Hello,

We sell ready-built camera aircraft to pilots who fly long distances by the picture from the nose. Our dealers want one that carries a big battery. Please design us a long-range FPV quadcopter with 8-inch propellers. We expect to sell 5,000 a year in the middle of the market: price matters, but a pilot must trust it far from home.

Without its battery it should weigh no more than 600 g. It has to carry 2 kg, battery included, and at that load give short bursts of thrust of at least four times its weight. The packs are six-cell lithium, 25.2 V when full, up to 50 mm wide and 150 mm long, with an XT60 connector. Pilots strap them on and change them in the field. With the blades turning it must fit over a 550 mm square launch pad. It may stand 120 mm tall with the antenna on and no pack.

Our pilots swap parts, so keep to the usual fittings: boards on a 30.5 mm square with M3 or a 20 mm square with M2, and motors with four M3 screws on a 16 or 19 mm circle. The analog camera is 19 mm wide with an M2 thread in each side, and must set anywhere from level to 40 degrees up. The 5.8 GHz, 2.5 W video transmitter has M3 feet on the 30.5 mm square. Its antenna has an SMA plug and is 97 mm long. The radio receiver works at 2.4 GHz.

Crashes happen. A pilot should be able to replace the broken support of one motor with hand tools and no soldering. It must also be possible to set the aircraft up over USB with the frame closed and no pack connected.

It flies outdoors in dry weather, from grass and grit.

Regards

---

**Loads**

I size everything for 550 g of aircraft plus 2 kg of pack and payload: 2.55 kg, or 25 N. Hovering takes 6.3 N from each propeller. Four times the weight is 100 N. I aim for 29 N a propeller, 116 N in all, which is 4.6 times the weight. In such a burst the 2 kg presses on the frame with 2/2.55 × 116 = 91 N.

**Room for the pack between the blades**

The pack lies on top of the body, and the blades turn at its height: its underside and the propeller seats are both 35 mm above the ground. So the four discs must leave a lane for a pack 50 mm wide.

A square layout with motors 218 mm apart both ways keeps the arms short, but its discs come within 8 mm of the centre line. A square of 258 mm clears the pack and still fits the pad. It puts each motor 14 mm further out, though, and since sag grows with the cube of the length, the arms would give about a third more. I take 258 mm across and 218 mm fore and aft. The discs then stay 27 mm from the centre line at their closest, and the gap between front and rear tips is 15 mm. The swept outline is 461 by 421 mm.

Strapped on askew, the pack would still reach the blades, and a cut cell can burn. So it lies on two stops: bars across the top deck, 2 mm thick, with ears 10 mm high and 51 mm apart. They are moulded in PA6-GF30, both to one shape, and four of the deck's own screws hold them. A narrower pack needs foam strips inside the ears, which aren't in the parts list yet.

**A frame that comes apart at the arms**

One plate cut with its four arms would save screws, but a broken arm would then scrap the plate and everything on it. I make four separate arms. Each root lies on the bottom deck under a clamp plate, held by two M3 screws from below. One screw enters a press nut that stays in the clamp plate, the other a short post. To change an arm, the pilot takes out these two screws and the motor's four, peels off the lead sleeve and draws the arm out sideways. The motor stays on its leads.

The camera sets the deck gap. Its pivot is 13.8 mm above the lower deck. At 40 degrees up, the rear lower corner of its body swings 12.4 mm below the pivot, and in its travel the front upper corner rises 9.7 mm above it. Decks 25 mm apart leave about 1.5 mm at each. Two 2.5 mm side plates, tabbed into both decks, hold the camera by its M2 threads.

The plates are routed from woven carbon laminate: 6 mm for the arms, 3 mm for the decks, 2.5 mm beside the camera, 2 mm for clamp plates and nose skid. Routing needs no tooling, which suits 5,000 sets, but every inside corner needs a radius. Phenolic laminate would be cheaper, but the numbers below rule it out. Arms and decks are cut with the weave along their length, since carbon is far softer on the diagonal.

- **Arm.** 29 N acts 128 mm from the clamp's edge, which is 3.7 N m. The neck is 14.2 by 6 mm, or 85 mm³, so it sees 44 MPa. With carbon's modulus of about 50 GPa the tip rises 29 × 128³ / (3 × 50,000 × 256) = 1.6 mm. Phenolic, at about 8 GPa, would let it rise 10 mm.
- **Bottom deck.** The front pair gives 58 N × 109 mm = 6.3 N m about the middle. The inertia of pack, motors and body takes off about 2.7. The remaining 3.6 N m on the 29 mm³ beside the stack's screw holes gives about 125 MPa if the top deck doesn't help. That is at or past the limit of phenolic, but only about a quarter of the 500 MPa or so that woven carbon takes.

**Motors without gears**

An 8-inch propeller wants torque at moderate speed. A small geared motor would add teeth, noise and wear at four places, so I use a flat outrunner with the propeller straight on it. The bought wound stator is 28 by 10 mm and turns 1,280 rpm per volt, which is 7.5 mN m per ampere. A burst at 49 A gives 0.37 N m at about 19,000 rpm. Hovering needs 0.37 × 6.3/29 = 0.08 N m, about half of the 0.15 N m that the motor can hold.

The base is turned from 7075 aluminium and carries two 685 bearings against a land. The shaft is hardened 420 steel, ground to slide through them, so the rotor comes out by hand. An O-ring, squeezed from below by a washer and screw, preloads both bearings, and the thrust passes through it. The aluminium bell carries a mild steel ring, which closes the magnetic path of 14 magnets. The air gap is only 0.2 mm, so every rotor is balanced to G2.5 before it goes in.

The propellers are moulded in PA6-GF30, in two hands so that their drag torques cancel. At 20,000 a year they pay for their moulds. Radial teeth on the bell bed into the hub and carry the torque, and an M5 flange nut clamps it.

**Boards, leads and aerials**

One board holds four bridges, each for 20 A lasting and 49 A in bursts. The flight controller sits on its own board above, on soft grommets, so that either can be replaced alone. Both use the 30.5 mm square. A 1,000 µF capacitor across the battery pads takes the surges. The USB-C socket faces the right side between the decks. On USB alone, a diode keeps its 5 V off the battery rail.

Three 18 AWG leads run along each arm in a flat sleeve. The two 12 AWG battery leads rise through an open notch in the tail of the top deck. Carbon conducts, and worn leads could short the pack through it, so the plate edges that they pass are rounded and sealed with epoxy. That is done by hand before assembly, and the model shows these edges square. No lead is fixed to that deck, so eight screws free it.

Standing upright on its seat, the antenna would reach 127 mm. I lean it back to 44 degrees above level, which brings the top to 102 mm. Its holder is moulded in TPU, so it yields in a crash, and slides on the tail posts. A second TPU piece below it carries the receiver's dipole in free air behind the frame. The receiver's plug has five ways, so it can't enter the transmitter's four-way socket, which carries battery voltage.

**Building it**

Arms and clamp plates go on the bottom deck first, then posts and skid, then motors. The speed controller follows and is soldered while everything is open. Then come the flight controller, receiver, transmitter, antenna holder and camera. The top deck closes the frame, with the pack stops under four of its screws, and the propellers go on last, after a test without them.

**Check against the brief**

- Mass up to 600 g: not shown. I reckon with 550 g, but the boards are drawn without their components, and the leads alone weigh some 30 g. Every part must be added up, and a built aircraft weighed, before release. The plates fill about 85 cm³, and carbon is some 0.2 g/cm³ heavier than phenolic, which costs 17 g. The pack stops and their longer screws take 4 g.
- Pad of 550 mm: met, 461 by 421 mm.
- Height up to 120 mm: met, 102 mm.
- Pack 50 by 150 mm: met. Centred on the body, it clears the discs by 8 mm at its corners. The play between the stops can take 1 mm of that, and the arms' bending at full thrust about 0.5 mm. Lengthwise only the straps hold it: slid 34 mm off centre, level with the motors, it would still miss the discs, but by less than 1 mm at full thrust. Past 44 mm it leaves one stop and can swing into them. The deck needs a stop at each end of the pack, and the plug a tie, since its free leads can reach the blades; neither is in the model yet.
- Four times the weight at 2 kg: to be tested. The motors should give 4.6 times. At that thrust the bottom deck sees 125 of some 500 MPa, which leaves a factor of four for the peaks at its holes.
- Camera from level to 40 degrees: met. It turns from 13 degrees down to 79 up, held by the friction of two screws.
- Board, motor, camera, antenna and battery fittings: met. The lower deck has M3 holes on 30.5 mm squares and M2 on 20 mm, the arms' slots take 16 to 19 mm circles, the camera plates stand 19 mm apart, and the connectors are SMA and XT60.
- Motor support changed without soldering: met, six screws.
- USB with the frame closed and no pack: met.
- Grass, grit and dry weather: to be tested. The bearings have only their shields, and the motors are open. If grains jam the 0.2 mm air gap, the bells need screens.
- Trust far from home: open. A lost radio signal stops all four motors, and the aircraft falls. Flying home by itself would take a satellite receiver and another response to signal loss, which the design still lacks.
- Middle price at 5,000 a year: not costed, and the carbon raises it. Parts and labour have to be priced before the design is released.

The long arms are what the frame material has to answer for. In phenolic they would tilt the motors by nearly 7 degrees at full thrust, with a first mode at about 30 Hz, low enough to trouble the flight control. In carbon they tilt them by about 1 degree, and I estimate the mode at 30 × √(50/8) = 75 Hz. Whether the flight control stays calm with that must be tested in the air. Nothing keeps a pilot from full throttle, so no aircraft is sold until the frame has been tested at 116 N. The receiver's dipole starts just over 1 mm behind the bottom deck, and carbon screens it, so the radio range must be tested too.

Full throttle is for seconds only: 196 A is far above the connector's lasting 60 A, and I estimate that the speed controller warms by 45 K in 10 s. Power goes with thrust, and so with torque, to the power 1.5, so the motors reach the 0.15 N m that they can hold at 196 × (0.15/0.37)^1.5 = 51 A. The flight controller is therefore set to cut the draw to 50 A after a few seconds. How many is to be found by test, and no aircraft is sold before that. Hovering takes about 196 × (6.3/29)^1.5 = 20 A, and the aircraft stays up. There is no fuse, since a blown one would drop the aircraft. The plug is the only hard disconnect. Balancing every rotor is a hand operation that still has to be set up.

design.py (build123d, millimetres) builds the pieces and their assembly, and ends with product, the parts list, where each made piece names the folder of its shop programs. Its other words: bodies: what moves as one, the first standing still; joins: how the copies of a body hold; joints: a tree, each at 0 in the pose drawn; holds_by: the pair that keeps a setting, or hand, or load; stops: copies that meet at the end of a range; cables: drawn only; order: each copy with the way it comes from, and how far; show: about six seconds of the product at work; carries: the load of its use; yearly: how many are made in a year; spec: the ratings, loads, sizes and flows of such a product; drives: what moves each axis; tools: tool points with their payload; balances: it walks, flies, swims or balances. Part 1 of 2:

FILE: design.py
"""Long-range FPV quadcopter with 8-inch propellers. +x is the nose, -y the right side."""
import math

from build123d import *


# ---------------------------------------------------------------- layout
MOTOR_X, MOTOR_Y = 109, 129
ARM_ANGLE = 55.5
QUARTERS = [(-1, -1), (1, -1), (-1, 1), (1, 1)]  # motors 1 to 4; 1 and 4 turn clockwise
SIDES = (-1, 1)
DECK_T, ARM_T, CLAMP_T, SKID_T, CHEEK_T = 3, 6, 2, 2, 2.5
DECK_GAP = 25
BUTTON_D, BUTTON_H = 5.7, 1.65  # ISO 7380 M3
SUNK_D, SUNK_H, SINK_D = 6, 1.7, 6.4  # DIN 7991 M3 and its countersink
M2, M3, M5 = 2, 3, 5
M2_CLEAR, M3_CLEAR = 2.2, 3.2
Z_BOTTOM = SKID_T  # the skid lies on the floor
Z_FLOOR = Z_BOTTOM + DECK_T
Z_ARM = Z_FLOOR + ARM_T
Z_CLAMP = Z_ARM + CLAMP_T
Z_ROOF = Z_FLOOR + DECK_GAP
Z_TOP = Z_ROOF + DECK_T
NOSE_POST, ARM_POST, TAIL_POST, ARM_NUT = (69, 15.25), (35.5, 10), (-86, 10), (27.5, 19.5)
STACK_PITCH, SMALL_PITCH = 30.5, 20  # the two standard square patterns, M3 and M2
VTX_X = -61.5

# ---------------------------------------------------------------- plates: corners as (x, y, radius), left half
CORNER_R = 1.1
BOTTOM_EDGE = [(-88.5, 0, 8), (-91.5, 7, 2), (-90.5, 13, 3), (-82.5, 15, 2), (-76.5, 20.3, 3), (-69, 11, 3), (-54, 11.7, 3), (-47.5, 19.5, 3), (-38, 18, 3),
               (-29, 23, 2), (-25, 24, 3), (-17, 18.7, 3), (-12.5, 18.7, 2), (-10, 16.3, 2), (10, 16.3, 2), (12.5, 18.7, 2), (17, 18.7, 3), (25, 24, 3), (29, 23, 2),
               (38, 16.4, 3), (63, 15, 2)]
NOSE_EDGE = [(67, 19.8, 3), (78, 17, 18), (85.5, 9.5, 2.5), (81.8, 5.7, 1.2), (83.8, 0, 14)]
NOSE_WINDOWS = [[(45.5, 9.5), (37.5, 3), (39.5, 1.5), (52, 1.5)], [(50, 11), (57.5, 1.5), (63, 1.5), (63, 10.7)]]
CHIN_WINDOW = [(72, 1.3), (79, 1.3), (77.5, 5.5), (72, 7.3)]
BAY_WINDOWS = [[(13.5, 3), (23.5, 3), (23.5, 7.5), (19, 11), (13.5, 8)], [(-13.5, 3), (-13.5, 8), (-19, 11), (-23.5, 7.5), (-23.5, 3)]]
TAIL_WINDOWS = [[(-43, 1.5), (-43, 6.5), (-52.5, 6), (-52.5, 1.5)], [(-65.5, 1.5), (-65.5, 6), (-79, 5.5), (-79, 1.5)]]  # the receiver lies between them
BAY_HEX_R = 6.5
SKID_BACK = [(62, 0, 20), (63.5, 15.5, 2)]
TOP_EDGE = [(-80.8, 0, 0), (-80.8, 5.5, 3.5), (-92.5, 5.8, 1), (-94, 9.5, 2), (-89, 13.2, 4), (-77, 15, 2), (-70, 9.7, 3), (-44.5, 11.9, 3), (-38.5, 16, 2), (-31, 15.3, 1.5),
            (-29.5, 13, 1.5), (-6, 12.8, 2), (-4, 13.4, 2), (4, 13.4, 2), (6, 12.8, 2), (29.5, 13, 1.5), (31, 15.3, 1.5), (39, 16, 2), (41.5, 14.5, 2), (59.5, 14.5, 2),
            (64.5, 19, 3), (73.5, 19, 7), (77.8, 12, 4), (77.8, 8.4, 0.6), (69.2, 8.4, 7.5), (69.2, 0, 0)]
LATTICE = [[(1.7, 1.4), (11.5, 1.4), (1.7, 10.2)], [(5.8, 9.6), (15, 1.9), (24, 9.6)], [(18, 1.4), (35.3, 1.4), (28.2, 9.4)]]
LATTICE_R = 0.8
TAIL_HATCH = [(-67, 0, 3), (-64.5, 4.4, 1.5), (-39.5, 6.4, 2), (-38, 0, 8)]
TAIL_EYE_X, TAIL_EYE_D = -74, 7
STRAP_SLOT_X, STRAP_SLOT = 42.2, (14.5, 3.4)
GILL_X, GILL_Y, GILL_PITCH, GILL_COUNT, GILL, GILL_ANGLE = 53.7, 10.5, 6.1, 3, (4, 2.2), 55
BROW_SLOT = [(58, 6.6), (61.5, 1.5), (68.5, 3.8)]
PACK_W, PACK_PLAY, STOP_W, STOP_T, STOP_H, EAR_T, EAR_R = 50, 1, 9.5, 2, 12, 2.2, 0.6  # the pack lies on two bars, between their ears

# ---------------------------------------------------------------- arm, about the motor axis, +x outward
ARM_TIP = [(-19, 5.7, 10), (-13, 7, 4), (-9.5, 10.8, 3), (-5, 10.8, 3), (-2.2, 8.2, 1.5), (2.2, 8.2, 1.5), (5, 10.8, 3), (9, 10.8, 3), (11, 8.6, 1.5), (20.5, 6, 14), (27, 0, 2)]
ARM_EYE = [(11.5, 0, 0), (11.5, 2.9, 1.2), (16.5, 2.9, 4), (20.7, 0, 1.2)]
ARM_NECK, ARM_NECK_HALF = -128, 7.1
ARM_ROOT = [(25, 24.6, 2), (22.2, 19.8, 2), (29.5, 7, 3), (29.5, 0.1, 1), (37.5, 0.1, 1), (40.5, 6, 3), (40.5, 15.5, 3)]  # as it lies in the frame
CLAMP_WAIST = [(36, 0, 0), (36, 5.2, 1.5), (41.5, 9, 3)]  # the battery leads go down here
MOTOR_PCD, MOTOR_PCD_SMALL, SHAFT_EYE_D = 19, 16, 8
EDGE_BREAK = 0.4
PRESS_NUT_HOLE, PRESS_NUT_KNURL, PRESS_NUT_SHANK, PRESS_NUT_D, PRESS_NUT_H = 4.2, 4.28, 1.5, 6.3, 1.5  # M3 broaching nut; its knurl is drawn smooth
POST_D, POST_WAIST_D, POST_KNURL, POST_TAP, POST_CHAMFER = 6, 5, 4.5, 7, 0.3  # tapped depth
KNURL_TEETH, KNURL_DEPTH, KNURL_ANGLE = 16, 0.2, 30

# ---------------------------------------------------------------- nose: 19 mm micro camera
CAMERA_W, CAMERA_BACK, CAMERA_FRONT, LENS_D, LENS_FRONT = 19, 8, 2, 13.6, 13
CAMERA_X, CAMERA_Z, CAMERA_TILT = 74.5, Z_FLOOR + 13.8, 28
TILT_RANGE = [-41.5, 51]  # from its set angle, until body or lens meets the top plate; flown at 0 to 40 up
CHEEK_Y = (CAMERA_W + CHEEK_T) / 2
CHEEK_BACK = 65
CHEEK_FRONT = [(82.3, 0, 0.5), (83, 2.5, 1), (80.3, 8, 1.2), (81.5, 10.3, 1.2), (88, 14.5, 1), (88.8, 17.8, 1.5), (84.5, 24, 10), (78.1, 28, 0.5)]  # x, height over the deck
TOP_TAB, BOTTOM_TAB, TAB_H = (73.4, 3.2), (74, 8), 2.9  # middle and length
TAB_PLAY, TAB_END_PLAY, RELIEF_D = 0.2, 1, 1.6
TILT_SLOT_R, TILT_SLOT_FROM, TILT_SLOT_ARC = 6, 180, 50

# ---------------------------------------------------------------- motor 2810, heights over the arm
BEARING_BORE, BEARING_D, BEARING_W, INNER_RING_D, OUTER_RING_ID = 5, 11, 5, 6.9, 7.3  # 685
LOWER_BEARING_Z, UPPER_BEARING_Z = 3, 13.6
BASE_D, BASE_T, BASE_NECK_D, BASE_LAND_D, BASE_MOUTH_D, SCALLOP_D = 25, 4, 15, 9.6, 11.4, 9
BASE_H = UPPER_BEARING_Z + BEARING_W
STATOR_D, STATOR_H, STATOR_BORE, STATOR_Z, YOKE_D, SLOTS, TOOTH_W, SHOE_T, SLOT_MOUTH = 28, 10, 13, 7.4, 16.4, 12, 2.6, 0.8, 1.5
COIL_FROM, COIL_LAYER, COIL_LAYERS, END_TURN = 8.3, 1.1, 4, 1.7
PRESS, GLUE_GAP, SPIGOT_PLAY, LEAD_IN = 0.03, 0.06, 0.02, 0.3
BEARING_GRIP, JOURNAL_PLAY = 0.01, 0.007  # seats N7; the journal, 4.990 to 4.996, slides in by hand, so that the O-ring preloads both bearings
POLES, AIR_GAP, MAGNET_ARC, MAGNET_SLOT_W = 14, 0.2, 20, 5.6
BELL_D, RING_ID, RING_Z, RING_TOP = 33.2, 30.5, 6, 18.8  # the ring's wall carries the magnets' flux at under 1.7 T
SPIGOT_ID, SPIGOT_Z, CEILING_Z, RIM_Z, RIM_ID, RIM_BREAK, SEAT_Z, SEAT_D, SEAT_H = 28.8, 16.4, 19.6, 20.6, 30.4, 0.6, 23.8, 13, 0.5
SEAT_TEETH, SEAT_CREST = 36, 0.16  # radial teeth that bed into the propeller's hub, and their crests' share of the pitch
SPOKES, SPOKE_W, WINDOW_ID, WINDOW_OD, BELL_BORE, BELL_PHASE = 6, 2.2, 14, 28.4, 5.5, 5
ORING_CORD, ORING_SQUEEZED, WASHER_D, WASHER_T = 1, 0.8, 7, 0.5
SHAFT_Z, SHAFT_TOP, SHAFT_THREAD, COLLAR_D, SHAFT_TAP, CENTRE_D, CENTRE_DEPTH = LOWER_BEARING_Z - ORING_SQUEEZED, 39.3, 10, 6.8, 6.5, 2.2, 2.5
SHAFT_SEAT_TOP, PROP_JOURNAL_D = SEAT_Z - 0.2, 4.98
NUT_AF, NUT_H, NUT_FLANGE_D, NUT_FLANGE_T = 8, 7.1, 11.8, 1  # DIN 6926 M5

# ---------------------------------------------------------------- propeller 8 x 4 x 3
BLADES, PITCH, STEEPEST, CAMBER, PROP_PHASE = 3, 101.6, 24, 0.035, 1
HUB_D, HUB_H, HUB_DRAFT, PROP_BORE = 14, 7.2, 0.8, 5
HUB_POCKETS, POCKET_D, POCKET_DEPTH = 6, 2.2, 5.5
TRAILING_EDGE = 0.55  # along the axis: a land of 0.5 at the steepest pitch, which the filled nylon fills
# radius, leading edge, trailing edge, height of the chord's middle, thickness
BLADE = [(4.5, 4.2, -4.2, 3.3, 4.4), (10, 6.2, -5.8, 3.6, 3.6), (16, 8.5, -7.1, 3.9, 3.0), (23, 10.3, -8.3, 4.3, 2.5), (31, 11.2, -9.1, 4.5, 2.1), (41, 11.4, -9.1, 4.4, 1.9),
         (52, 10.8, -8.8, 4.2, 1.7), (62, 9.9, -8.4, 4.0, 1.6), (73, 8.3, -7.9, 3.8, 1.4), (83, 6.6, -7.3, 3.5, 1.2), (91, 4.8, -6.8, 3.2, 1.1), (96, 3.5, -6.5, 3.0, 1.0),
         (99, 1.8, -6.3, 2.8, 0.9), (100.6, -0.3, -6.2, 2.6, 0.7), (101.4, -2.6, -6.1, 2.4, 0.5)]
AEROFOIL = [(0.04, 0.54), (0.13, 0.85), (0.3, 1), (0.5, 0.88), (0.75, 0.5), (1, 0)]  # share of the chord from the nose, share of the thickness

# ---------------------------------------------------------------- stack
BOARD_T, BOARD_HALF, BOARD_CORNER, GROMMET_HOLE = 1.6, 18.9, 3.6, 4
M3_NUT_AF, M3_NUT_H = 5.5, 2.4
GROMMET_D, GROMMET_SHORT, GROMMET_LONG, GROMMET_SQUEEZE = 5.6, 2.4, 4.4, 0.4
GROMMET_H = GROMMET_SHORT + BOARD_T + GROMMET_LONG
Z_GROMMET = Z_FLOOR + M3_NUT_H
Z_ESC = Z_GROMMET + GROMMET_SHORT
Z_FC = Z_GROMMET + GROMMET_H + GROMMET_LONG
PHASE_X, PHASE_Y, ESC_SIDE, ESC_SIDE_HALF = (2, 6, 10), 19, 20.8, 12.3
ESC_END, ESC_TAIL, ESC_TAIL_HALF, BATTERY_PAD, BATTERY_HOLE_D, PHASE_HOLE_D = 21.2, -26.8, 9, (-23.6, 5.6), 2.8, 1.3
PACK_VOLTS, MOTOR_PEAK_AMPS = 25.2, 49
FC_WAIST, FC_WAIST_HALF = 17.8, 10.5
CAN_D, CAN_L, CAN_X, CAN_Z, CAN_LEAD_D, CAN_PITCH, CAN_HOLE_X, CAN_HOLE_D = 10, 20, -23, Z_FLOOR + 15.3, 0.8, 5, -20.8, 1
SADDLE_X, SADDLE = -32.7, (6, 4)  # foam under the capacitor, between the battery leads
SH_DEPTH, SH_H, SH_RIM, SH_POCKET, SH_GRIP, SH_TIGHT = 4.3, 2.9, 0.5, 3.2, 1.6, 0.06  # JST SH, pitch 1
SOCKET_X, ESC_SOCKET_X, CAMERA_SOCKET_Y, RECEIVER_SOCKET_Y, VIDEO_SOCKET_Y = 18.2, 20.5, 4.5, -8.25, 8
USB_W, USB_H, USB_L, USB_Y = 8.94, 3.26, 7.3, -18.6  # USB-C

# ---------------------------------------------------------------- tail
VTX_FOOT_D, VTX_FOOT_H, VTX_BOARD_T, VTX_HALF, VTX_EAR_D = 4.6, 9, 1.2, 16, 6
VTX_GAP, VTX_DECK, VTX_SCREWS, SPREADER = 4, (35, 26), (31, 21.5), (17, 25.4, 0.5)
Z_VTX = Z_FLOOR + VTX_FOOT_H
Z_VTX_DECK = Z_VTX + VTX_BOARD_T + VTX_GAP
MMCX_PLACE, MMCX_D, MMCX_NOSE, MMCX_BARREL, MMCX_TIGHT = (-77, 6.8), 3.5, (2.4, 2.7), (2.2, 4.5), 0.02  # MMCX, upright on the radio board
RECEIVER_X, RECEIVER, TAPE_T = -59, (11, 10, 3.6), 1
Z_RECEIVER = Z_FLOOR + TAPE_T + RECEIVER[2] / 2
DIPOLE_X, DIPOLE, DIPOLE_FEED = -106, (27, 4.5, 0.3), (3, 2, 1.2)  # the receiver's aerial lies under the left prong, in free air behind the frame
SLEEVE_D, SLEEVE_R, DRAFT = 9, 0.8, 1
FORK_H, PRONG_Y, PRONG_W, FORK_BRIDGE = 8, 11.3, 4.6, (-3.2, 2.4, 4)  # about the tail posts
PRONG_SIDE = [(0, 0), (0, 5), (-17.5, 5), (-20.3, 9.5), (-32, 7.5), (-34, 0)]
AERIAL_SEAT, AERIAL_SLIT, TIE_EYE, PRONG_SLOT = (-24, 5, 4.4), 1.2, (-30.5, 2.8, 2.6), (-10.5, 9, 2)
HOLDER_H, HOLDER_ROOM, HOLDER_WALL, HOLDER_BACK, HOLDER_FRONT, HOLDER_EAVES = DECK_GAP - FORK_H, 10.8, 2.4, -11.5, 0.3, 6
HOLDER_LEAN = 4  # the hood's open front, where the mould's halves shut on each other
SMA_X, SMA_Z, ANTENNA_ANGLE = -93, Z_FLOOR + 23, 44  # middle of the holder's seat
SMA_D, SMA_PITCH, SMA_AF, SMA_HOLE, SMA_LENGTH, SMA_NUT_H, SMA_FLANGE_H, SMA_TAIL = 6.35, 0.706, 8, 6.5, 9, 1.6, 1.8, 4  # SMA, 1/4-36
SMA_POCKET_AF = SMA_AF + 0.1  # keys the socket's flange
ANTENNA_GAP, COUPLING_H, BOOT, STALK_D, NECK, CAP, ANTENNA_L = 0.2, 6, [(6.2, 9), (5.2, 4), (4.2, 3)], 3.3, (5.2, 6), (15, 9.5), 97
XT_X, XT_Z, XT_LEAN = -94.4, Z_TOP + 26.5, 15
XT_W, XT_T, XT_L, XT_CHAMFER, XT_WALL, XT_PITCH, XT_PIN_D, XT_MOUTH, XT_SHEATH = 15.6, 8.2, 13.5, 2.6, 0.7, 7.2, 3.5, 7.5, 7.5  # XT60
XT_GRIP, XT_RIBS, XT_RIB_W = (0.8, 10, 3), 6, 0.6
MOTOR_LEAD_D, BATTERY_LEAD_D, SIGNAL_LEAD_D, RIBBON_D, COAX_D, THIN_COAX_D = 2, 4, 1.4, 0.8, 1.3, 1.13  # 18 AWG, 12 AWG, four 30 AWG, flat, coaxial
WRAP_FROM, WRAP_TO, WRAP_WALL, LEAD_PITCH = -24.5, -122.5, 0.4, 2.2

UP = (Align.CENTER, Align.CENTER, Align.MIN)
DOWN = (Align.CENTER, Align.CENTER, Align.MAX)


# ================================================================ sketch helpers
def both_sides(half):
    """A whole outline from its left half."""
    return half + [(x, -y, *r) for x, y, *r in reversed(half) if y]


def rounded(corners, radius=0):
    """A polygon whose corners are rounded, each by its own radius or by the one given."""
    corners = [(Vector(c[0], c[1]), c[2] if len(c) > 2 else radius) for c in corners]
    if sum(a.cross(b).Z for (a, _), (b, _) in zip(corners, corners[1:] + corners[:1])) < 0:
        corners.reverse()
    turns = []
    for (before, _), (at, r), (after, _) in zip(corners[-1:] + corners, corners, corners[1:] + corners[:1]):
        a, b = (at - before).normalized(), (after - at).normalized()
        setback = r * math.tan(math.radians(a.get_angle(b)) / 2)
        turns.append((at - a * setback, at + b * setback, a, b))
    edges = []
    for (start, end, way_in, way_out), following in zip(turns, turns[1:] + turns[:1]):
        if (end - start).length > 1e-6:
            edges.append(Edge.make_tangent_arc(start, way_in, end))
        if (following[0] - end).dot(way_out) < -1e-6:
            raise ValueError(f"no room for the radius at {end}")
        if (following[0] - end).length > 1e-6:
            edges.append(Edge.make_line(end, following[0]))
    return Face(Wire(edges)).clean()


def pair(corners, radius=CORNER_R):
    """A window and its mirror image across the centre line."""
    return [rounded([(x, side * y) for x, y in corners], radius) for side in SIDES]


def across(*places):
    return [(x, side * y) for x, y in places for side in SIDES]


def fore_and_aft(place):
    return across(place, (-place[0], place[1]))


def square(pitch, x=0):
    return [(x + a * pitch / 2, b * pitch / 2) for a, b in QUARTERS]


def turned(x, y, angle):
    c, s = math.cos(math.radians(angle)), math.sin(math.radians(angle))
    return x * c - y * s, x * s + y * c


def on_arm(x, y, *radius):
    """A place in the frame, as the front left arm sees it."""
    return (*turned(x - MOTOR_X, y - MOTOR_Y, -ARM_ANGLE), *radius)


def in_frame(u, w, *radius):
    x, y = turned(u, w, ARM_ANGLE)
    return (x + MOTOR_X, y + MOTOR_Y, *radius)


def tab_slots(tab):
    with BuildSketch() as sketch:
        with Locations(*across((tab[0], CHEEK_Y))):
            RectangleRounded(tab[1] + TAB_END_PLAY, CHEEK_T + TAB_PLAY, RELIEF_D / 2)
    return sketch.sketch


def half_section(points):
    """Radius and height, to be revolved about z."""
    return Plane.XZ * rounded(points)


def hexagon(af):
    return rounded([turned(af / math.sqrt(3), 0, 60 * k) for k in range(6)])


POSTS = across(NOSE_POST, TAIL_POST) + fore_and_aft(ARM_POST)
MOTOR_HOLES = [turned(MOTOR_PCD / 2, 0, 45 + 90 * k) for k in range(4)]


# ================================================================ frame
def make_bottom_plate():
    with BuildPart() as plate:
        with BuildSketch():
            add(rounded(both_sides(BOTTOM_EDGE + NOSE_EDGE)))
            for window in NOSE_WINDOWS + BAY_WINDOWS + TAIL_WINDOWS + [CHIN_WINDOW]:
                add(pair(window), mode=Mode.SUBTRACT)
            add(rounded([turned(BAY_HEX_R, 0, 60 * k) for k in range(6)], CORNER_R), mode=Mode.SUBTRACT)
            add(tab_slots(BOTTOM_TAB), mode=Mode.SUBTRACT)
        extrude(amount=DECK_T)
        with Locations(*POSTS, *fore_and_aft(ARM_NUT), *square(STACK_PITCH), *square(STACK_PITCH, VTX_X)):
            Hole(M3_CLEAR / 2)
        with Locations(*square(SMALL_PITCH), *square(SMALL_PITCH, VTX_X)):
            Hole(M2_CLEAR / 2)
    return plate.part


def make_top_plate():
    with BuildPart() as plate:
        with BuildSketch():
            add(rounded(both_sides(TOP_EDGE)))
            for window in LATTICE:
                for end in SIDES:
                    add(pair([(end * x, y) for x, y in window], LATTICE_R), mode=Mode.SUBTRACT)
            add(pair(BROW_SLOT, LATTICE_R), mode=Mode.SUBTRACT)
            add(rounded(both_sides(TAIL_HATCH)), mode=Mode.SUBTRACT)
            add(tab_slots(TOP_TAB), mode=Mode.SUBTRACT)
            with Locations((TAIL_EYE_X, 0)):
                Circle(TAIL_EYE_D / 2, mode=Mode.SUBTRACT)
            with Locations((STRAP_SLOT_X, 0)):
                SlotOverall(*STRAP_SLOT, rotation=90, mode=Mode.SUBTRACT)
            for side in SIDES:
                with Locations((GILL_X, side * GILL_Y)):
                    with GridLocations(GILL_PITCH, 0, GILL_COUNT, 1):
                        SlotOverall(*GILL, rotation=side * GILL_ANGLE, mode=Mode.SUBTRACT)
        extrude(amount=DECK_T)
        with Locations(*fore_and_aft(ARM_POST)):  # these screws are sunk in the pack stops
            Hole(M3_CLEAR / 2)
        with Locations(*[(x, y, DECK_T) for x, y in across(NOSE_POST, TAIL_POST)]):
            CounterSinkHole(M3_CLEAR / 2, SINK_D / 2, counter_sink_angle=90)
    return plate.part


def make_nose_skid():
    """Fitted face down, so that it slides on its face and not on its screws."""
    with BuildPart() as plate:
        with BuildSketch():
            add(rounded(both_sides(SKID_BACK + NOSE_EDGE)))
            add(pair(CHIN_WINDOW), mode=Mode.SUBTRACT)
        extrude(amount=SKID_T)
        with Locations(*[(x, y, SKID_T) for x, y in across(NOSE_POST)]):  # countersinks
            CounterSinkHole(M3_CLEAR / 2, SINK_D / 2, counter_sink_angle=90)
    return plate.part


def make_arm():
    """One shape for all four: two of them lie turned over."""
    root = [(ARM_NECK, -ARM_NECK_HALF, 4), *[on_arm(*c) for c in reversed(ARM_ROOT)], (ARM_NECK, ARM_NECK_HALF, 4)]
    with BuildPart() as arm:
        with BuildSketch():
            add(rounded(root + both_sides(ARM_TIP)))
        extrude(amount=ARM_T)
        chamfer(arm.edges().filter_by(Plane.XY), EDGE_BREAK)
        with BuildSketch():
            add(rounded(both_sides(ARM_EYE)))
            Circle(SHAFT_EYE_D / 2)
            with PolarLocations((MOTOR_PCD + MOTOR_PCD_SMALL) / 4, 4, start_angle=45):  # motor patterns 16 and 19
                SlotCenterToCenter((MOTOR_PCD - MOTOR_PCD_SMALL) / 2, M3_CLEAR)
        extrude(amount=ARM_T, mode=Mode.SUBTRACT)
        with Locations(on_arm(*ARM_POST), on_arm(*ARM_NUT)):
            Hole(M3_CLEAR / 2)
    return arm.part


def make_clamp_plate():
    edge = [*CLAMP_WAIST, in_frame(ARM_NECK, -ARM_NECK_HALF, 1), in_frame(ARM_NECK, ARM_NECK_HALF, 1), *ARM_ROOT[:3], (ARM_ROOT[2][0], 0, 0)]
    with BuildPart() as plate:
        with BuildSketch():
            add(rounded(both_sides(edge)))
        extrude(amount=CLAMP_T)
        with Locations(*across(ARM_POST)):
            Hole(M3_CLEAR / 2)
        with Locations(*across(ARM_NUT)):
            Hole(PRESS_NUT_HOLE / 2)
    return plate.part


def make_camera_plate():
    """Lies flat: x as in the frame, y the height over the bottom plate."""
    pivot, step = (CAMERA_X, CAMERA_Z - Z_FLOOR), CHEEK_FRONT[-1][0]
    tabs = [(BOTTOM_TAB, 0, -1), (TOP_TAB, DECK_GAP, 1)]
    with BuildPart() as plate:
        with BuildSketch():
            add(rounded([(CHEEK_BACK, 0, 1), *CHEEK_FRONT, (step, DECK_GAP, 0), (CHEEK_BACK, DECK_GAP, 1)]))
            for (x, length), y, way in tabs:
                with Locations((x, y + way * TAB_H / 2)):
                    Rectangle(length, TAB_H)
                with Locations(*[(x + side * (length + RELIEF_D) / 2, y) for side in SIDES]):
                    Circle(RELIEF_D / 2, mode=Mode.SUBTRACT)
            with Locations(((step + sum(TOP_TAB) - TOP_TAB[1] / 2) / 2, DECK_GAP)):
                SlotOverall(step - TOP_TAB[0] - TOP_TAB[1] / 2, RELIEF_D, mode=Mode.SUBTRACT)
            with BuildLine(mode=Mode.PRIVATE):
                swing = CenterArc(pivot, TILT_SLOT_R, TILT_SLOT_FROM, TILT_SLOT_ARC)
            SlotArc(swing, M2_CLEAR, mode=Mode.SUBTRACT)
        extrude(amount=CHEEK_T)
        with Locations(pivot):
            Hole(M2_CLEAR / 2)
    return plate.part


def knurl():
    """The crossed V grooves of one collar, about its middle."""
    with BuildPart() as groove:
        extrude(Pos(POST_D / 2, 0) * rounded([(-KNURL_DEPTH, 0), (0.1, -KNURL_DEPTH - 0.1), (0.1, KNURL_DEPTH + 0.1)]), amount=POST_KNURL / 2 + 0.2, both=True)
    return [Rot(0, 0, k * 360 / KNURL_TEETH) * Rot(hand * KNURL_ANGLE, 0, 0) * groove.part for hand in SIDES for k in range(KNURL_TEETH)]


def post(length):
    """Knurled at both ends, waisted between, tapped M3 from each end."""
    r, waist, c = POST_D / 2, POST_WAIST_D / 2, POST_CHAMFER
    end = [(r - c, 0), (r, c), (r, POST_KNURL), (waist, POST_KNURL + 2 * (r - waist))]
    with BuildPart() as part:
        revolve(half_section([(0, 0), *end, *[(x, length - z) for x, z in reversed(end)], (0, length)]), Axis.Z)
        with Locations((0, 0, (POST_KNURL + c) / 2), (0, 0, length - (POST_KNURL + c) / 2)):
            add(knurl(), mode=Mode.SUBTRACT)
        Hole((M3 - 0.5) / 2)
        with Locations(Plane.XY.offset(length), Plane.YX):
            Hole(M3 / 2, POST_TAP)
    return part.part


def make_long_post():
    return post(DECK_GAP)


def make_short_post():
    return post(Z_ROOF - Z_CLAMP)


def make_pack_stop():
    """A bar across the top plate, with an ear on each side of the pack."""
    inside, lean = (PACK_W + PACK_PLAY) / 2, STOP_H * math.tan(math.radians(DRAFT))
    with BuildPart() as stop:
        with BuildSketch():
            Rectangle(STOP_W, 2 * (inside + EAR_T))
        extrude(amount=STOP_H, taper=DRAFT)
        with BuildSketch(Plane.YZ):
            add(rounded([(-inside, STOP_T, 1), (inside, STOP_T, 1), (inside + lean, STOP_T + STOP_H), (-inside - lean, STOP_T + STOP_H)]))
        extrude(amount=STOP_W, both=True, mode=Mode.SUBTRACT)
        fillet(stop.edges().group_by(Axis.Z)[-1], EAR_R)
        with Locations(*[(x, y, STOP_T) for x, y in across((0, ARM_POST[1]))]):
            CounterSinkHole(M3_CLEAR / 2, SINK_D / 2, counter_sink_angle=90)
    return stop.part


# ================================================================ motor
def make_motor_base():
    seat, bore, land, c = (STATOR_BORE - GLUE_GAP) / 2, (BEARING_D - BEARING_GRIP) / 2, BASE_LAND_D / 2, LEAD_IN
    mouth, lower_stop = BASE_MOUTH_D / 2, LOWER_BEARING_Z + BEARING_W
    with BuildPart() as base:
        revolve(half_section([(mouth, 0), (BASE_D / 2 - c, 0), (BASE_D / 2, c), (BASE_D / 2, BASE_T - c), (BASE_D / 2 - c, BASE_T), (BASE_NECK_D / 2, BASE_T), (BASE_NECK_D / 2, STATOR_Z),
                              (seat, STATOR_Z), (seat, BASE_H - c), (seat - c, BASE_H), (bore + c, BASE_H), (bore, BASE_H - c), (bore, UPPER_BEARING_Z), (land, UPPER_BEARING_Z),
                              (land, lower_stop), (bore, lower_stop), (bore, LOWER_BEARING_Z - c), (mouth, LOWER_BEARING_Z - 2 * c)]), Axis.Z)
        with PolarLocations(BASE_D / 2, 4):
            Hole(SCALLOP_D / 2)
        with Locations(*MOTOR_HOLES):
            Hole(M3 / 2)
    return base.part


def make_stator_core():
    with BuildPart() as core:
        with BuildSketch(Plane.XY.offset(STATOR_Z)):
            Circle(STATOR_D / 2)
            Circle(STATOR_D / 2 - SHOE_T, mode=Mode.SUBTRACT)
            with PolarLocations(STATOR_D / 2, SLOTS):
                Rectangle(4 * SHOE_T, SLOT_MOUTH, mode=Mode.SUBTRACT)
            with PolarLocations(0, SLOTS, start_angle=180 / SLOTS):
                Rectangle((STATOR_D - SHOE_T) / 2, TOOTH_W, align=(Align.MIN, Align.CENTER))
            Circle(YOKE_D / 2)
            Circle(STATOR_BORE / 2, mode=Mode.SUBTRACT)
        extrude(amount=STATOR_H)
    return core.part


TAIL_X, LEAD_Z = -10.8, WRAP_WALL + MOTOR_LEAD_D / 2 + 0.1


def make_winding():
    """Twelve coils, the ring of their cross-overs, and three tails for the leads."""
    with BuildPart() as coil:
        for layer in range(COIL_LAYERS):
            r = COIL_FROM + layer * COIL_LAYER
            half = r * math.tan(math.pi / SLOTS) - 0.1
            with BuildSketch(Plane.YZ.offset(r)):
                RectangleRounded(2 * half, STATOR_H + 2 * min(half - 0.8, END_TURN), 0.8 * half)
                Rectangle(TOOTH_W, STATOR_H, mode=Mode.SUBTRACT)
            extrude(amount=COIL_LAYER)
    with BuildPart() as winding:
        with Locations((0, 0, STATOR_Z + STATOR_H / 2)):
            with PolarLocations(0, SLOTS, start_angle=180 / SLOTS):
                add(coil.part)
        with BuildSketch(Plane.XY.offset(STATOR_Z - END_TURN - 0.4)):
            Circle(1 - TAIL_X + 0.1)
            Circle(-TAIL_X - 0.8, mode=Mode.SUBTRACT)
        extrude(amount=1)
        with Locations(*[(TAIL_X, k * LEAD_PITCH, LEAD_Z - 0.6) for k in (-1, 0, 1)]):
            Cylinder(0.6, STATOR_Z - END_TURN - LEAD_Z + 0.6, align=UP)
    return winding.part


def bell_windows():
    with BuildSketch() as windows:
        Circle(WINDOW_OD / 2)
        Circle(WINDOW_ID / 2, mode=Mode.SUBTRACT)
        with PolarLocations(0, SPOKES):
            Rectangle(BELL_D, SPOKE_W, align=(Align.MIN, Align.CENTER), mode=Mode.SUBTRACT)
        fillet(windows.vertices(), CORNER_R)
    return windows.sketch


def seat_groove_depth(r):
    """The square V between two of the seat's teeth deepens outward with their pitch."""
    return (1 - SEAT_CREST) * math.pi * r / SEAT_TEETH


def make_bell():
    with BuildPart() as groove:
        for r in (BELL_BORE / 2 - 0.3, SEAT_D / 2 + 0.1):
            half = seat_groove_depth(r) + 0.02
            with BuildSketch(Plane.YZ.offset(r)):
                add(rounded([(0, SEAT_Z - seat_groove_depth(r)), (half, SEAT_Z + 0.02), (-half, SEAT_Z + 0.02)]))
        loft(ruled=True)
    r, spigot, bore, c = BELL_D / 2, (RING_ID - SPIGOT_PLAY) / 2, BELL_BORE / 2, LEAD_IN
    with BuildPart() as bell:
        revolve(half_section([(bore + c, CEILING_Z), (SPIGOT_ID / 2, CEILING_Z), (SPIGOT_ID / 2, SPIGOT_Z), (spigot - c, SPIGOT_Z), (spigot, SPIGOT_Z + c), (spigot, RING_TOP),
                              (r, RING_TOP), (r, RIM_Z - RIM_BREAK), (r - RIM_BREAK, RIM_Z), (RIM_ID / 2, RIM_Z), (SEAT_D / 2, SEAT_Z - SEAT_H), (SEAT_D / 2, SEAT_Z), (bore, SEAT_Z),
                              (bore, CEILING_Z + c)]), Axis.Z)
        extrude(bell_windows(), amount=SEAT_Z, mode=Mode.SUBTRACT)
        with PolarLocations(0, SEAT_TEETH, start_angle=180 / SEAT_TEETH):
            add(groove.part, mode=Mode.SUBTRACT)
        with Locations((0, 0, STATOR_Z + STATOR_H)):  # the ribs that stay between these slots space the magnets
            with PolarLocations(spigot, POLES):
                Box(MAGNET_SLOT_W, MAGNET_SLOT_W, STATOR_H, align=DOWN, mode=Mode.SUBTRACT)
    return bell.part


def make_flux_ring():
    with BuildPart() as ring:
        with BuildSketch(Plane.XY.offset(RING_Z)):
            Circle(BELL_D / 2)
            Circle(RING_ID / 2, mode=Mode.SUBTRACT)
        extrude(amount=RING_TOP - RING_Z)
        chamfer(ring.edges().filter_by(GeomType.CIRCLE).group_by(Axis.Z)[0], LEAD_IN)
    return ring.part


def make_magnet():
    inside, outside = STATOR_D / 2 + AIR_GAP, (RING_ID - GLUE_GAP) / 2
    with BuildPart() as magnet:
        with BuildSketch(Plane.XZ.rotated((0, 0, -MAGNET_ARC / 2))):
            with Locations((inside, STATOR_Z)):
                Rectangle(outside - inside, STATOR_H, align=Align.MIN)
        revolve(axis=Axis.Z, revolution_arc=MAGNET_ARC)
    return magnet.part


def make_shaft():
    journal, seat, collar, c = (BEARING_BORE - JOURNAL_PLAY) / 2, (BELL_BORE + PRESS) / 2, COLLAR_D / 2, LEAD_IN
    with BuildPart() as shaft:
        revolve(half_section([(0, SHAFT_Z), (journal - c, SHAFT_Z), (journal, SHAFT_Z + c), (journal, BASE_H), (collar, BASE_H), (collar, CEILING_Z), (seat, CEILING_Z),
                              (seat, SHAFT_SEAT_TOP - 2 * c), (PROP_JOURNAL_D / 2, SHAFT_SEAT_TOP), (PROP_JOURNAL_D / 2, SHAFT_TOP - SHAFT_THREAD), (M5 / 2, SHAFT_TOP - SHAFT_THREAD),
                              (M5 / 2, SHAFT_TOP - 0.5), (M5 / 2 - 0.5, SHAFT_TOP), (0, SHAFT_TOP)]), Axis.Z)
        with Locations((0, 0, SHAFT_TOP)):
            Hole(CENTRE_D / 2, CENTRE_DEPTH)
        with Locations(Plane.YX.offset(-SHAFT_Z)):
            Hole(M3 / 2, SHAFT_TAP)
            Hole((M3 - 0.5) / 2, SHAFT_TAP + 1.5)
    return shaft.part


def sleeve(outside, inside, length):
    with BuildPart() as part:
        Cylinder(outside / 2, length, align=UP)
        Hole(inside / 2)
    return part.part


def make_inner_ring():
    return sleeve(INNER_RING_D, BEARING_BORE, BEARING_W)


def make_outer_ring():
    return sleeve(BEARING_D, OUTER_RING_ID, BEARING_W)


def make_o_ring():
    with BuildPart() as ring:
        Torus((BEARING_BORE + ORING_CORD) / 2, ORING_CORD / 2)
    return ring.part


def make_shaft_washer():
    return sleeve(WASHER_D, M3_CLEAR, WASHER_T)


# ================================================================ propellers
def blade_rows(count=28):
    """The blade's rows at even steps along its leading edge, on smooth curves through the given ones."""
    steps = [math.hypot(b[0] - a[0], b[1] - a[1]) for a, b in zip(BLADE, BLADE[1:])]
    rates = [[(v - u) / h for u, v in zip(a, b)] for a, b, h in zip(BLADE, BLADE[1:], steps)]
    slopes = [rates[0], *([2 * p * q / (p + q) if p * q > 0 else 0 for p, q in zip(a, b)] for a, b in zip(rates, rates[1:])), rates[-1]]
    rows = []
    for i in range(count):
        s, k = i * sum(steps) / (count - 1), 0
        while k < len(steps) - 1 and s > steps[k]:
            s, k = s - steps[k], k + 1
        t, h = s / steps[k], steps[k]
        rows.append([(1 + 2 * t) * (1 - t) ** 2 * a + t * (1 - t) ** 2 * h * p + t * t * (3 - 2 * t) * b + t * t * (t - 1) * h * q
                     for a, b, p, q in zip(BLADE[k], BLADE[k + 1], slopes[k], slopes[k + 1])])
    return rows


def mean_line(row, share):
    """The point of a blade's mean line at that share of the chord from its nose."""
    r, lead, trail, height, _ = row
    slope = ((2 * math.pi * r / PITCH) ** 8 + math.tan(math.radians(STEEPEST)) ** -8) ** (-1 / 8)  # true pitch, eased off toward the root
    chord = lead - trail
    return Vector(r, lead - share * chord, height + chord * (slope * (0.5 - share) + 4 * CAMBER * share * (1 - share)))


def blade_section(row):
    """One curve from the trailing edge along the face, round the nose and along the back."""
    stations = [*((-1, *station) for station in reversed(AEROFOIL)), (0, 0, 0), *((1, *station) for station in AEROFOIL)]
    rim = [mean_line(row, share) + Vector(0, 0, way * (row[4] * full + TRAILING_EDGE * share ** 2) / 2) for way, share, full in stations]
    return Face(Wire([Edge.make_spline(rim, parameters=[1 + way * math.sqrt(share) for way, share, _ in stations]), Edge.make_line(rim[-1], rim[0])]))


def hub_pockets():
    with BuildPart() as pockets:
        with PolarLocations((HUB_D + PROP_BORE) / 4, HUB_POCKETS, start_angle=180 / HUB_POCKETS):
            Cone(POCKET_D / 2, POCKET_D / 2 - POCKET_DEPTH * math.tan(math.radians(DRAFT)), POCKET_DEPTH, align=UP)
    return pockets.part


def make_propeller_ccw():
    with BuildPart() as blade:
        loft([blade_section(row) for row in blade_rows()])
    with BuildPart() as propeller:
        Cone(HUB_D / 2, HUB_D / 2 - HUB_H * math.tan(math.radians(HUB_DRAFT)), HUB_H, rotation=(0, 0, 180 / BLADES), align=UP)
        with PolarLocations(0, BLADES):
            add(blade.part)
        add(hub_pockets(), mode=Mode.SUBTRACT)
        Hole(PROP_BORE / 2)
    return propeller.part


def make_propeller_cw():
    with BuildPart() as propeller:
        add(make_propeller_ccw())
        mirror(about=Plane.XZ, mode=Mode.REPLACE)
    return propeller.part


# ================================================================ tail holders, about the middle of the tail posts
def post_sleeves(height):
    with BuildPart() as sleeves:
        with Locations(*across((0, TAIL_POST[1]))):
            Cone(SLEEVE_D / 2, SLEEVE_D / 2 - height * math.tan(math.radians(DRAFT)), height, align=UP)
        fillet(sleeves.edges().group_by(Axis.Z)[-1], SLEEVE_R)
    return sleeves.part


def make_aerial_fork():
    """Carries the receiver's aerial behind the frame. The seats across its prongs stay free, for the T aerial of a 900 MHz receiver."""
    reach, height = -PRONG_SIDE[-1][0], max(z for _, z in PRONG_SIDE)
    with BuildPart() as fork:
        with BuildSketch():
            with Locations(*across((-reach / 2, PRONG_Y))):
                Rectangle(reach + 2, PRONG_W)
        extrude(amount=height, taper=DRAFT)
        with BuildSketch(Plane.XZ):
            add(rounded(PRONG_SIDE))
        extrude(amount=2 * PRONG_Y, both=True, mode=Mode.INTERSECT)
        with BuildSketch():
            with Locations((FORK_BRIDGE[0], 0)):
                Rectangle(FORK_BRIDGE[1], 2 * TAIL_POST[1])
        extrude(amount=FORK_BRIDGE[2], taper=DRAFT)
        add(post_sleeves(FORK_H))
        with BuildSketch(Plane.XZ):
            for x, z, d in (AERIAL_SEAT, TIE_EYE):
                with Locations((x, z)):
                    Circle(d / 2)
            with Locations(AERIAL_SEAT[:2]):
                Rectangle(AERIAL_SLIT, height, align=(Align.CENTER, Align.MIN))
        extrude(amount=2 * PRONG_Y, both=True, mode=Mode.SUBTRACT)
        with BuildSketch():
            with Locations(*across((PRONG_SLOT[0], PRONG_Y))):
                SlotOverall(*PRONG_SLOT[1:])
        extrude(amount=height, taper=DRAFT, mode=Mode.SUBTRACT)
        with Locations(*across((0, TAIL_POST[1]))):
            Hole(POST_D / 2)
    return fork.part


SMA_SEAT = Plane(origin=(SMA_X - TAIL_POST[0], 0, SMA_Z - Z_FLOOR - FORK_H), x_dir=(0, 1, 0), z_dir=(-math.cos(math.radians(ANTENNA_ANGLE)), 0, math.sin(math.radians(ANTENNA_ANGLE))))
EAVES = Plane(origin=SMA_SEAT.origin, z_dir=Vector(0, 1, 0).cross(SMA_SEAT.z_dir)).offset(-HOLDER_EAVES)
HOOD_H = HOLDER_H + 2.4


def holder_room():
    """The hollow under the antenna holder's sloping roof, open to the front and below."""
    with BuildPart() as room:
        with BuildSketch():
            with Locations((HOLDER_BACK + HOLDER_WALL, 0)):
                Rectangle(-HOLDER_BACK, HOLDER_ROOM, align=(Align.MIN, Align.CENTER))
        extrude(amount=HOOD_H, taper=DRAFT)
        split(bisect_by=SMA_SEAT.offset(-HOLDER_WALL - SMA_FLANGE_H), keep=Keep.BOTTOM)
    return room.part


def holder_hood():
    """The block between the sleeves, from its eaves up to its sloping roof."""
    with BuildPart() as hood:
        with BuildSketch():
            with Locations((HOLDER_BACK, 0)):
                Rectangle(SLEEVE_D / 2 - HOLDER_BACK, HOLDER_ROOM + 2 * HOLDER_WALL, align=(Align.MIN, Align.CENTER))
        extrude(amount=HOLDER_H, taper=DRAFT)
        split(bisect_by=Plane(origin=(HOLDER_FRONT, 0, HOLDER_H), z_dir=Vector(1, 0, 0).rotate(Axis.Y, -HOLDER_LEAN)), keep=Keep.BOTTOM)
        with BuildSketch(Plane.XY.offset(HOLDER_H)):  # the roof's top stands in the top plate's notch
            with Locations((HOLDER_FRONT - 0.2, 0)):
                Rectangle(-HOLDER_BACK / 2, HOLDER_ROOM - 1, align=(Align.MAX, Align.CENTER))
        extrude(amount=HOOD_H - HOLDER_H, taper=DRAFT)
        split(bisect_by=SMA_SEAT, keep=Keep.BOTTOM)
        split(bisect_by=EAVES, keep=Keep.TOP)
    return hood.part


def make_antenna_holder():
    with BuildPart() as holder:
        add(holder_hood())
        add(holder_room(), mode=Mode.SUBTRACT)
        extrude(SMA_SEAT.offset(-HOLDER_WALL) * hexagon(SMA_POCKET_AF), amount=-SMA_FLANGE_H, mode=Mode.SUBTRACT)
        add(post_sleeves(HOLDER_H))
        with Locations(*across((0, TAIL_POST[1]))):
            Hole(POST_D / 2)
        with Locations(SMA_SEAT):
            Hole(SMA_HOLE / 2, HOLDER_WALL)
    return holder.part


# ================================================================ boards
def make_speed_controller():
    h, r = BOARD_HALF, BOARD_CORNER
    quarter = [(ESC_SIDE_HALF, ESC_SIDE, 0.8), (ESC_SIDE_HALF, h, 0.8), (h, h, r), (h, ESC_SIDE_HALF, 1), (ESC_END, ESC_SIDE_HALF, 1)]
    tail = [(ESC_TAIL, ESC_TAIL_HALF, 1), (-ESC_END, ESC_TAIL_HALF, 1)]
    edge = tail + [(-x, y, c) for x, y, c in reversed(quarter)] + quarter
    with BuildPart() as board:
        extrude(rounded(both_sides(edge)), amount=BOARD_T)
        with Locations(*square(STACK_PITCH)):
            Hole(GROMMET_HOLE / 2)
        with Locations(*across((CAN_HOLE_X, CAN_PITCH / 2))):
            Hole(CAN_HOLE_D / 2)
        with Locations(*across(BATTERY_PAD)):
            Hole(BATTERY_HOLE_D / 2)
        with Locations(*[place for x in PHASE_X for place in fore_and_aft((x, PHASE_Y))]):
            Hole(PHASE_HOLE_D / 2)
    return board.part


def make_flight_controller():
    h, r = BOARD_HALF, BOARD_CORNER
    quarter = [(FC_WAIST_HALF, FC_WAIST, 1), (FC_WAIST_HALF + 1.5, h, 1), (h, h, r)]
    with BuildPart() as board:
        extrude(rounded(both_sides([(-x, y, c) for x, y, c in reversed(quarter)] + quarter)), amount=BOARD_T)
        with Locations(*square(STACK_PITCH)):
            Hole(GROMMET_HOLE / 2)
    return board.part


# ================================================================ bought parts
def button_screw(length):
    r = M3 / 2
    with BuildPart() as screw:
        with BuildSketch(Plane.XZ):
            with BuildLine():
                Polyline((1.25, BUTTON_H), (0, BUTTON_H), (0, -length), (r - 0.35, -length), (r, 0.35 - length), (r, 0), (BUTTON_D / 2, 0), (BUTTON_D / 2, 0.25))
                RadiusArc((BUTTON_D / 2, 0.25), (1.25, BUTTON_H), -3)
            make_face()
        revolve(axis=Axis.Z)
        extrude(Pos(0, 0, BUTTON_H) * hexagon(2), amount=-1.1, mode=Mode.SUBTRACT)
    return screw.part

def sunk_screw(length):
    r = M3 / 2
    with BuildPart() as screw:
        revolve(half_section([(0, 0), (0, -length), (r - 0.3, -length), (r, 0.3 - length), (r, -SUNK_H), (SUNK_D / 2, SUNK_D / 2 - r - SUNK_H), (SUNK_D / 2, 0)]), Axis.Z)
        extrude(hexagon(2), amount=-1.2, mode=Mode.SUBTRACT)
    return screw.part


def make_camera_screw():
    with BuildPart() as screw:
        Cylinder(1.9, M2, align=UP)
        Cylinder(M2 / 2, 5, align=DOWN)
        extrude(Pos(0, 0, M2) * hexagon(1.5), amount=-1.1, mode=Mode.SUBTRACT)
    return screw.part


def nut(af, height, thread):
    with BuildPart() as part:
        extrude(hexagon(af), amount=height)
        revolve(half_section([(thread / 2, 0), (af / 2, 0), (0.6 * af, 0.3), (0.6 * af, height - 0.3), (af / 2, height), (thread / 2, height)]), Axis.Z, mode=Mode.INTERSECT)
    return part.part


def make_propeller_nut():
    with BuildPart() as part:
        add(nut(NUT_AF, NUT_H - 2, M5))
        revolve(half_section([(M5 / 2, 0), (NUT_FLANGE_D / 2, 0), (NUT_FLANGE_D / 2, NUT_FLANGE_T), (NUT_AF / 2 - 0.2, NUT_FLANGE_T + 0.8), (NUT_AF / 2 - 0.2, NUT_H, 0.8), (M5 / 2, NUT_H)]), Axis.Z)
    return part.part


def make_press_nut():
    with BuildPart() as part:
        Cylinder(PRESS_NUT_D / 2, PRESS_NUT_H, align=UP)
        Cylinder(PRESS_NUT_KNURL / 2, PRESS_NUT_SHANK, align=DOWN)
        chamfer(part.edges().sort_by(Axis.Z)[0], LEAD_IN)
        Hole(M3 / 2)
    return part.part


def make_grommet():
    r, waist = GROMMET_D / 2, GROMMET_HOLE / 2
    with BuildPart() as grommet:
        revolve(half_section([(M3 / 2, 0), (r, 0, 0.5), (r, GROMMET_SHORT), (waist, GROMMET_SHORT), (waist, GROMMET_SHORT + BOARD_T), (r, GROMMET_SHORT + BOARD_T),
                              (r, GROMMET_H, 0.5), (M3 / 2, GROMMET_H)]), Axis.Z)
    return grommet.part


def socket(ways):
    """Side entry; the mouth lies at x = 0 and faces +x."""
    with BuildPart() as part:
        Box(SH_DEPTH, ways + 2, SH_H, align=(Align.MAX, Align.CENTER, Align.MIN))
        with Locations((0, 0, SH_H / 2)):
            Box(SH_POCKET, ways + 2 - 2 * SH_RIM, SH_H - 2 * SH_RIM, align=(Align.MAX, Align.CENTER, Align.CENTER), mode=Mode.SUBTRACT)
    return part.part


def plug(ways):
    with BuildPart() as part:
        with Locations((0, 0, SH_H / 2)):
            Box(SH_POCKET, ways + 2 - 2 * SH_RIM + SH_TIGHT, SH_H - 2 * SH_RIM, align=(Align.MAX, Align.CENTER, Align.CENTER))
            Box(SH_GRIP, ways + 2, SH_H - SH_RIM, align=(Align.MIN, Align.CENTER, Align.CENTER))
    return part.part


def make_usb_socket():
    """The mouth lies at y = 0 and faces -y."""
    with BuildPart() as part:
        with BuildSketch(Plane.XZ):
            with Locations((0, USB_H / 2)):
                RectangleRounded(USB_W, USB_H, 1.3)
        extrude(amount=-USB_L)
        with BuildSketch(Plane.XZ):
            with Locations((0, USB_H / 2)):
                RectangleRounded(8.34, 2.56, 1)
                Rectangle(6.7, 0.7, mode=Mode.SUBTRACT)
        extrude(amount=-6.2, mode=Mode.SUBTRACT)
    return part.part


def make_capacitor():
    """Lies along -x from its seal, with both leads bent down into the speed controller."""
    # each lead wears a shrink sleeve
    reach, drop = CAN_HOLE_X - CAN_X, CAN_Z - Z_ESC + 0.5
    with BuildPart() as can:
        with BuildSketch(Plane.YZ):
            Circle(CAN_D / 2)
        extrude(amount=-CAN_L)
        fillet(can.edges().filter_by(GeomType.CIRCLE), 0.6)
        for side in SIDES:
            y = side * CAN_PITCH / 2
            with BuildLine() as lead:
                FilletPolyline((0, y, 0), (reach, y, 0), (reach, y, -drop), radius=1.2)
            with BuildSketch(Plane.YZ):
                with Locations((y, 0)):
                    Circle(CAN_LEAD_D / 2)
            sweep(path=lead.line)
    return can.part


def make_saddle():
    """A foam pad, as the capacitor presses it."""
    height = CAN_Z - Z_CLAMP
    with BuildPart() as pad:
        Box(*SADDLE, height, align=UP)
        with Locations((0, 0, height)):
            Cylinder(CAN_D / 2, SADDLE[0], rotation=(0, 90, 0), mode=Mode.SUBTRACT)
    return pad.part


def make_camera():
    """Looks along +x, and turns about y."""
    r = LENS_D / 2
    with BuildPart() as camera:
        with BuildSketch(Plane.YZ.offset(-CAMERA_BACK)):
            RectangleRounded(CAMERA_W, CAMERA_W, 2)
        extrude(amount=CAMERA_BACK + CAMERA_FRONT)
        with BuildSketch():
            add(rounded([(CAMERA_FRONT, 0), (CAMERA_FRONT, r + 1), (CAMERA_FRONT + 2.5, r + 0.4), (CAMERA_FRONT + 2.5, r - 1), (LENS_FRONT - 5, r - 1), (LENS_FRONT - 4, r),
                         (LENS_FRONT, r, 0.6), (LENS_FRONT, r - 1.3), (LENS_FRONT - 0.3, r - 1.5), (LENS_FRONT - 0.3, r - 3), (LENS_FRONT - 0.8, 2.2),
                         (LENS_FRONT - 1.6, 2.2), (LENS_FRONT - 1.6, 0)]))
        revolve(axis=Axis.X)
        with Locations(Plane.XZ.offset(CAMERA_W / 2), Plane.ZX.offset(CAMERA_W / 2)):
            Hole(M2 / 2, 3.5)
    return camera.part


def make_lens():
    with BuildPart() as lens:
        with BuildSketch():
            with BuildLine():
                Polyline((LENS_FRONT - 0.2, 0), (LENS_FRONT - 1.6, 0), (LENS_FRONT - 1.6, 2.2), (LENS_FRONT - 0.8, 2.2))
                TangentArc((LENS_FRONT - 0.2, 0), (LENS_FRONT - 0.8, 2.2), tangent=(0, 1))
            make_face()
        revolve(axis=Axis.X)
    return lens.part


def make_transmitter():
    """Power board with ears, screening can, and radio board."""
    with BuildPart() as unit:
        with BuildSketch():
            Rectangle(2 * VTX_HALF, 2 * VTX_HALF)
            with Locations(*square(STACK_PITCH)):
                Circle(VTX_EAR_D / 2)
        extrude(amount=VTX_BOARD_T)
        with Locations(*square(STACK_PITCH)):
            Hole(M3_CLEAR / 2)
        with Locations((-2, 0, VTX_BOARD_T)):
            Box(2 * VTX_HALF - 7, VTX_DECK[1] - 2, VTX_GAP, align=UP)
        with BuildSketch(Plane.XY.offset(VTX_BOARD_T + VTX_GAP)):
            RectangleRounded(*VTX_DECK, 1.5)
        extrude(amount=VTX_BOARD_T)
    return unit.part


def make_mmcx_socket():
    """Its mouth lies at z = 0."""
    with BuildPart() as part:
        Cylinder(MMCX_D / 2, MMCX_D, align=DOWN)
        Hole(MMCX_NOSE[0] / 2, MMCX_NOSE[1] + 0.1)
    return part.part


def make_mmcx_plug():
    """Right-angled: the cable leaves its barrel along +x."""
    with BuildPart() as part:
        Box(MMCX_D, MMCX_D, MMCX_D, align=UP)
        Cylinder((MMCX_NOSE[0] + MMCX_TIGHT) / 2, MMCX_NOSE[1], align=DOWN)
        chamfer(part.edges().sort_by(Axis.Z)[0], LEAD_IN)
        with Locations((0, 0, MMCX_D / 2)):
            Cylinder(MMCX_BARREL[0] / 2, MMCX_BARREL[1], rotation=(0, 90, 0), align=UP)
    return part.part


def make_heat_spreader():
    with BuildPart() as spreader:
        Box(*SPREADER, align=UP)
    return spreader.part


def make_transmitter_foot():
    with BuildPart() as foot:
        Cylinder(VTX_FOOT_D / 2, VTX_FOOT_H, align=DOWN)
        revolve(half_section([(0, 0), (M3_CLEAR / 2, 0), (M3_CLEAR / 2, VTX_BOARD_T), (2.1, VTX_BOARD_T), (2.1, VTX_BOARD_T + 1.6, 1.2), (0, VTX_BOARD_T + 1.6)]), Axis.Z)
        with Locations(Plane.YX.offset(VTX_FOOT_H)):
            Hole(M3 / 2, POST_TAP)
    return foot.part


def make_transmitter_screw():
    with BuildPart() as head:
        Cylinder(1.5, 0.9, align=UP)
        fillet(head.edges().sort_by(Axis.Z)[-1], 0.5)
        extrude(Pos(0, 0, 0.9) * hexagon(1.3), amount=-0.6, mode=Mode.SUBTRACT)
    return head.part


def make_receiver():
    """Its shrink sleeve covers the board and holds the aerial's U.FL plug in its socket."""
    with BuildPart() as receiver:
        Box(*RECEIVER)
        fillet(receiver.edges().filter_by(Axis.X), 0.8)
    return receiver.part


def make_receiver_aerial():
    """Hangs from its adhesive at z = 0, with the cable's potted joint in the middle."""
    with BuildPart() as aerial:
        Box(*DIPOLE, align=DOWN)
        with Locations((0, 0, -DIPOLE[2])):
            Box(*DIPOLE_FEED, align=DOWN)
    return aerial.part


def make_foam_tape():
    with BuildPart() as tape:
        Box(RECEIVER[0] - 1, RECEIVER[1] - 2, TAPE_T, align=UP)
    return tape.part


def make_sma_socket():
    """z = 0 is the holder's outer face."""
    with BuildPart() as part:
        with Locations((0, 0, -HOLDER_WALL)):
            Cylinder(SMA_D / 2, SMA_LENGTH, align=UP)
            Cylinder(1.6, SMA_FLANGE_H + SMA_TAIL, align=DOWN)
        extrude(Pos(0, 0, -HOLDER_WALL) * hexagon(SMA_AF), amount=-SMA_FLANGE_H)
    return part.part


def make_antenna_coupling():
    with BuildPart() as coupling:
        add(nut(SMA_AF, COUPLING_H, SMA_D))
        with Locations((0, 0, COUPLING_H)):
            Cylinder(SMA_D / 2, COUPLING_H - (SMA_LENGTH - HOLDER_WALL - SMA_NUT_H - ANTENNA_GAP), align=DOWN)
    return coupling.part


def make_antenna():
    cap_z, boot, z = ANTENNA_L - CAP[1], [], COUPLING_H
    for d, length in BOOT:  # the strain relief tapers in steps
        boot += [(d / 2, z), (d / 2 - 0.15, z + length, 0.2)]
        z += length
    with BuildPart() as antenna:
        revolve(half_section([(0, COUPLING_H), *boot, (STALK_D / 2, z), (STALK_D / 2, cap_z - NECK[1]), (NECK[0] / 2, cap_z - NECK[1], 0.5), (NECK[0] / 2, cap_z - 1.8),
                              (CAP[0] / 2, cap_z + 0.8, 1), (CAP[0] / 2, ANTENNA_L, 1), (0, ANTENNA_L)]), Axis.Z)
    return antenna.part


def xt_outline(grow=0):
    """The keyed outline: square on the plus side, chamfered on the minus side."""
    x, y = XT_T / 2 + grow, XT_W / 2 + grow
    return rounded([(x, y), (-x, y), (-x, XT_CHAMFER - y), (XT_CHAMFER - x, -y), (x - XT_CHAMFER, -y), (x, XT_CHAMFER - y)], 0.5)


def make_battery_plug():
    with BuildPart() as housing:
        extrude(Pos(0, 0, XT_SHEATH) * xt_outline(), amount=XT_L)
        extrude(Pos(0, 0, XT_SHEATH + XT_L) * xt_outline(-XT_WALL), amount=-XT_MOUTH, mode=Mode.SUBTRACT)
        for side in SIDES:  # ribbed finger grips
            with Locations((side * XT_T / 2, 1, XT_SHEATH + 2.5)):
                Box(*XT_GRIP, mode=Mode.SUBTRACT)
                with Locations((-side * XT_GRIP[0] / 2, 0, 0)):
                    with GridLocations(0, XT_GRIP[1] / (XT_RIBS + 1), 1, XT_RIBS):
                        Cylinder(XT_RIB_W / 2, XT_GRIP[2])
        with Locations(*across((0, XT_PITCH / 2))):
            Hole(XT_PIN_D / 2)
    return housing.part


def make_plug_sheath():
    with BuildPart() as sheath:
        extrude(xt_outline(-0.2), amount=XT_SHEATH - 1)
        extrude(Pos(0, 0, XT_SHEATH - 1) * xt_outline(0.5), amount=1)
        with Locations(*across((0, XT_PITCH / 2))):
            Hole(BATTERY_LEAD_D / 2 + 0.2)
    return sheath.part
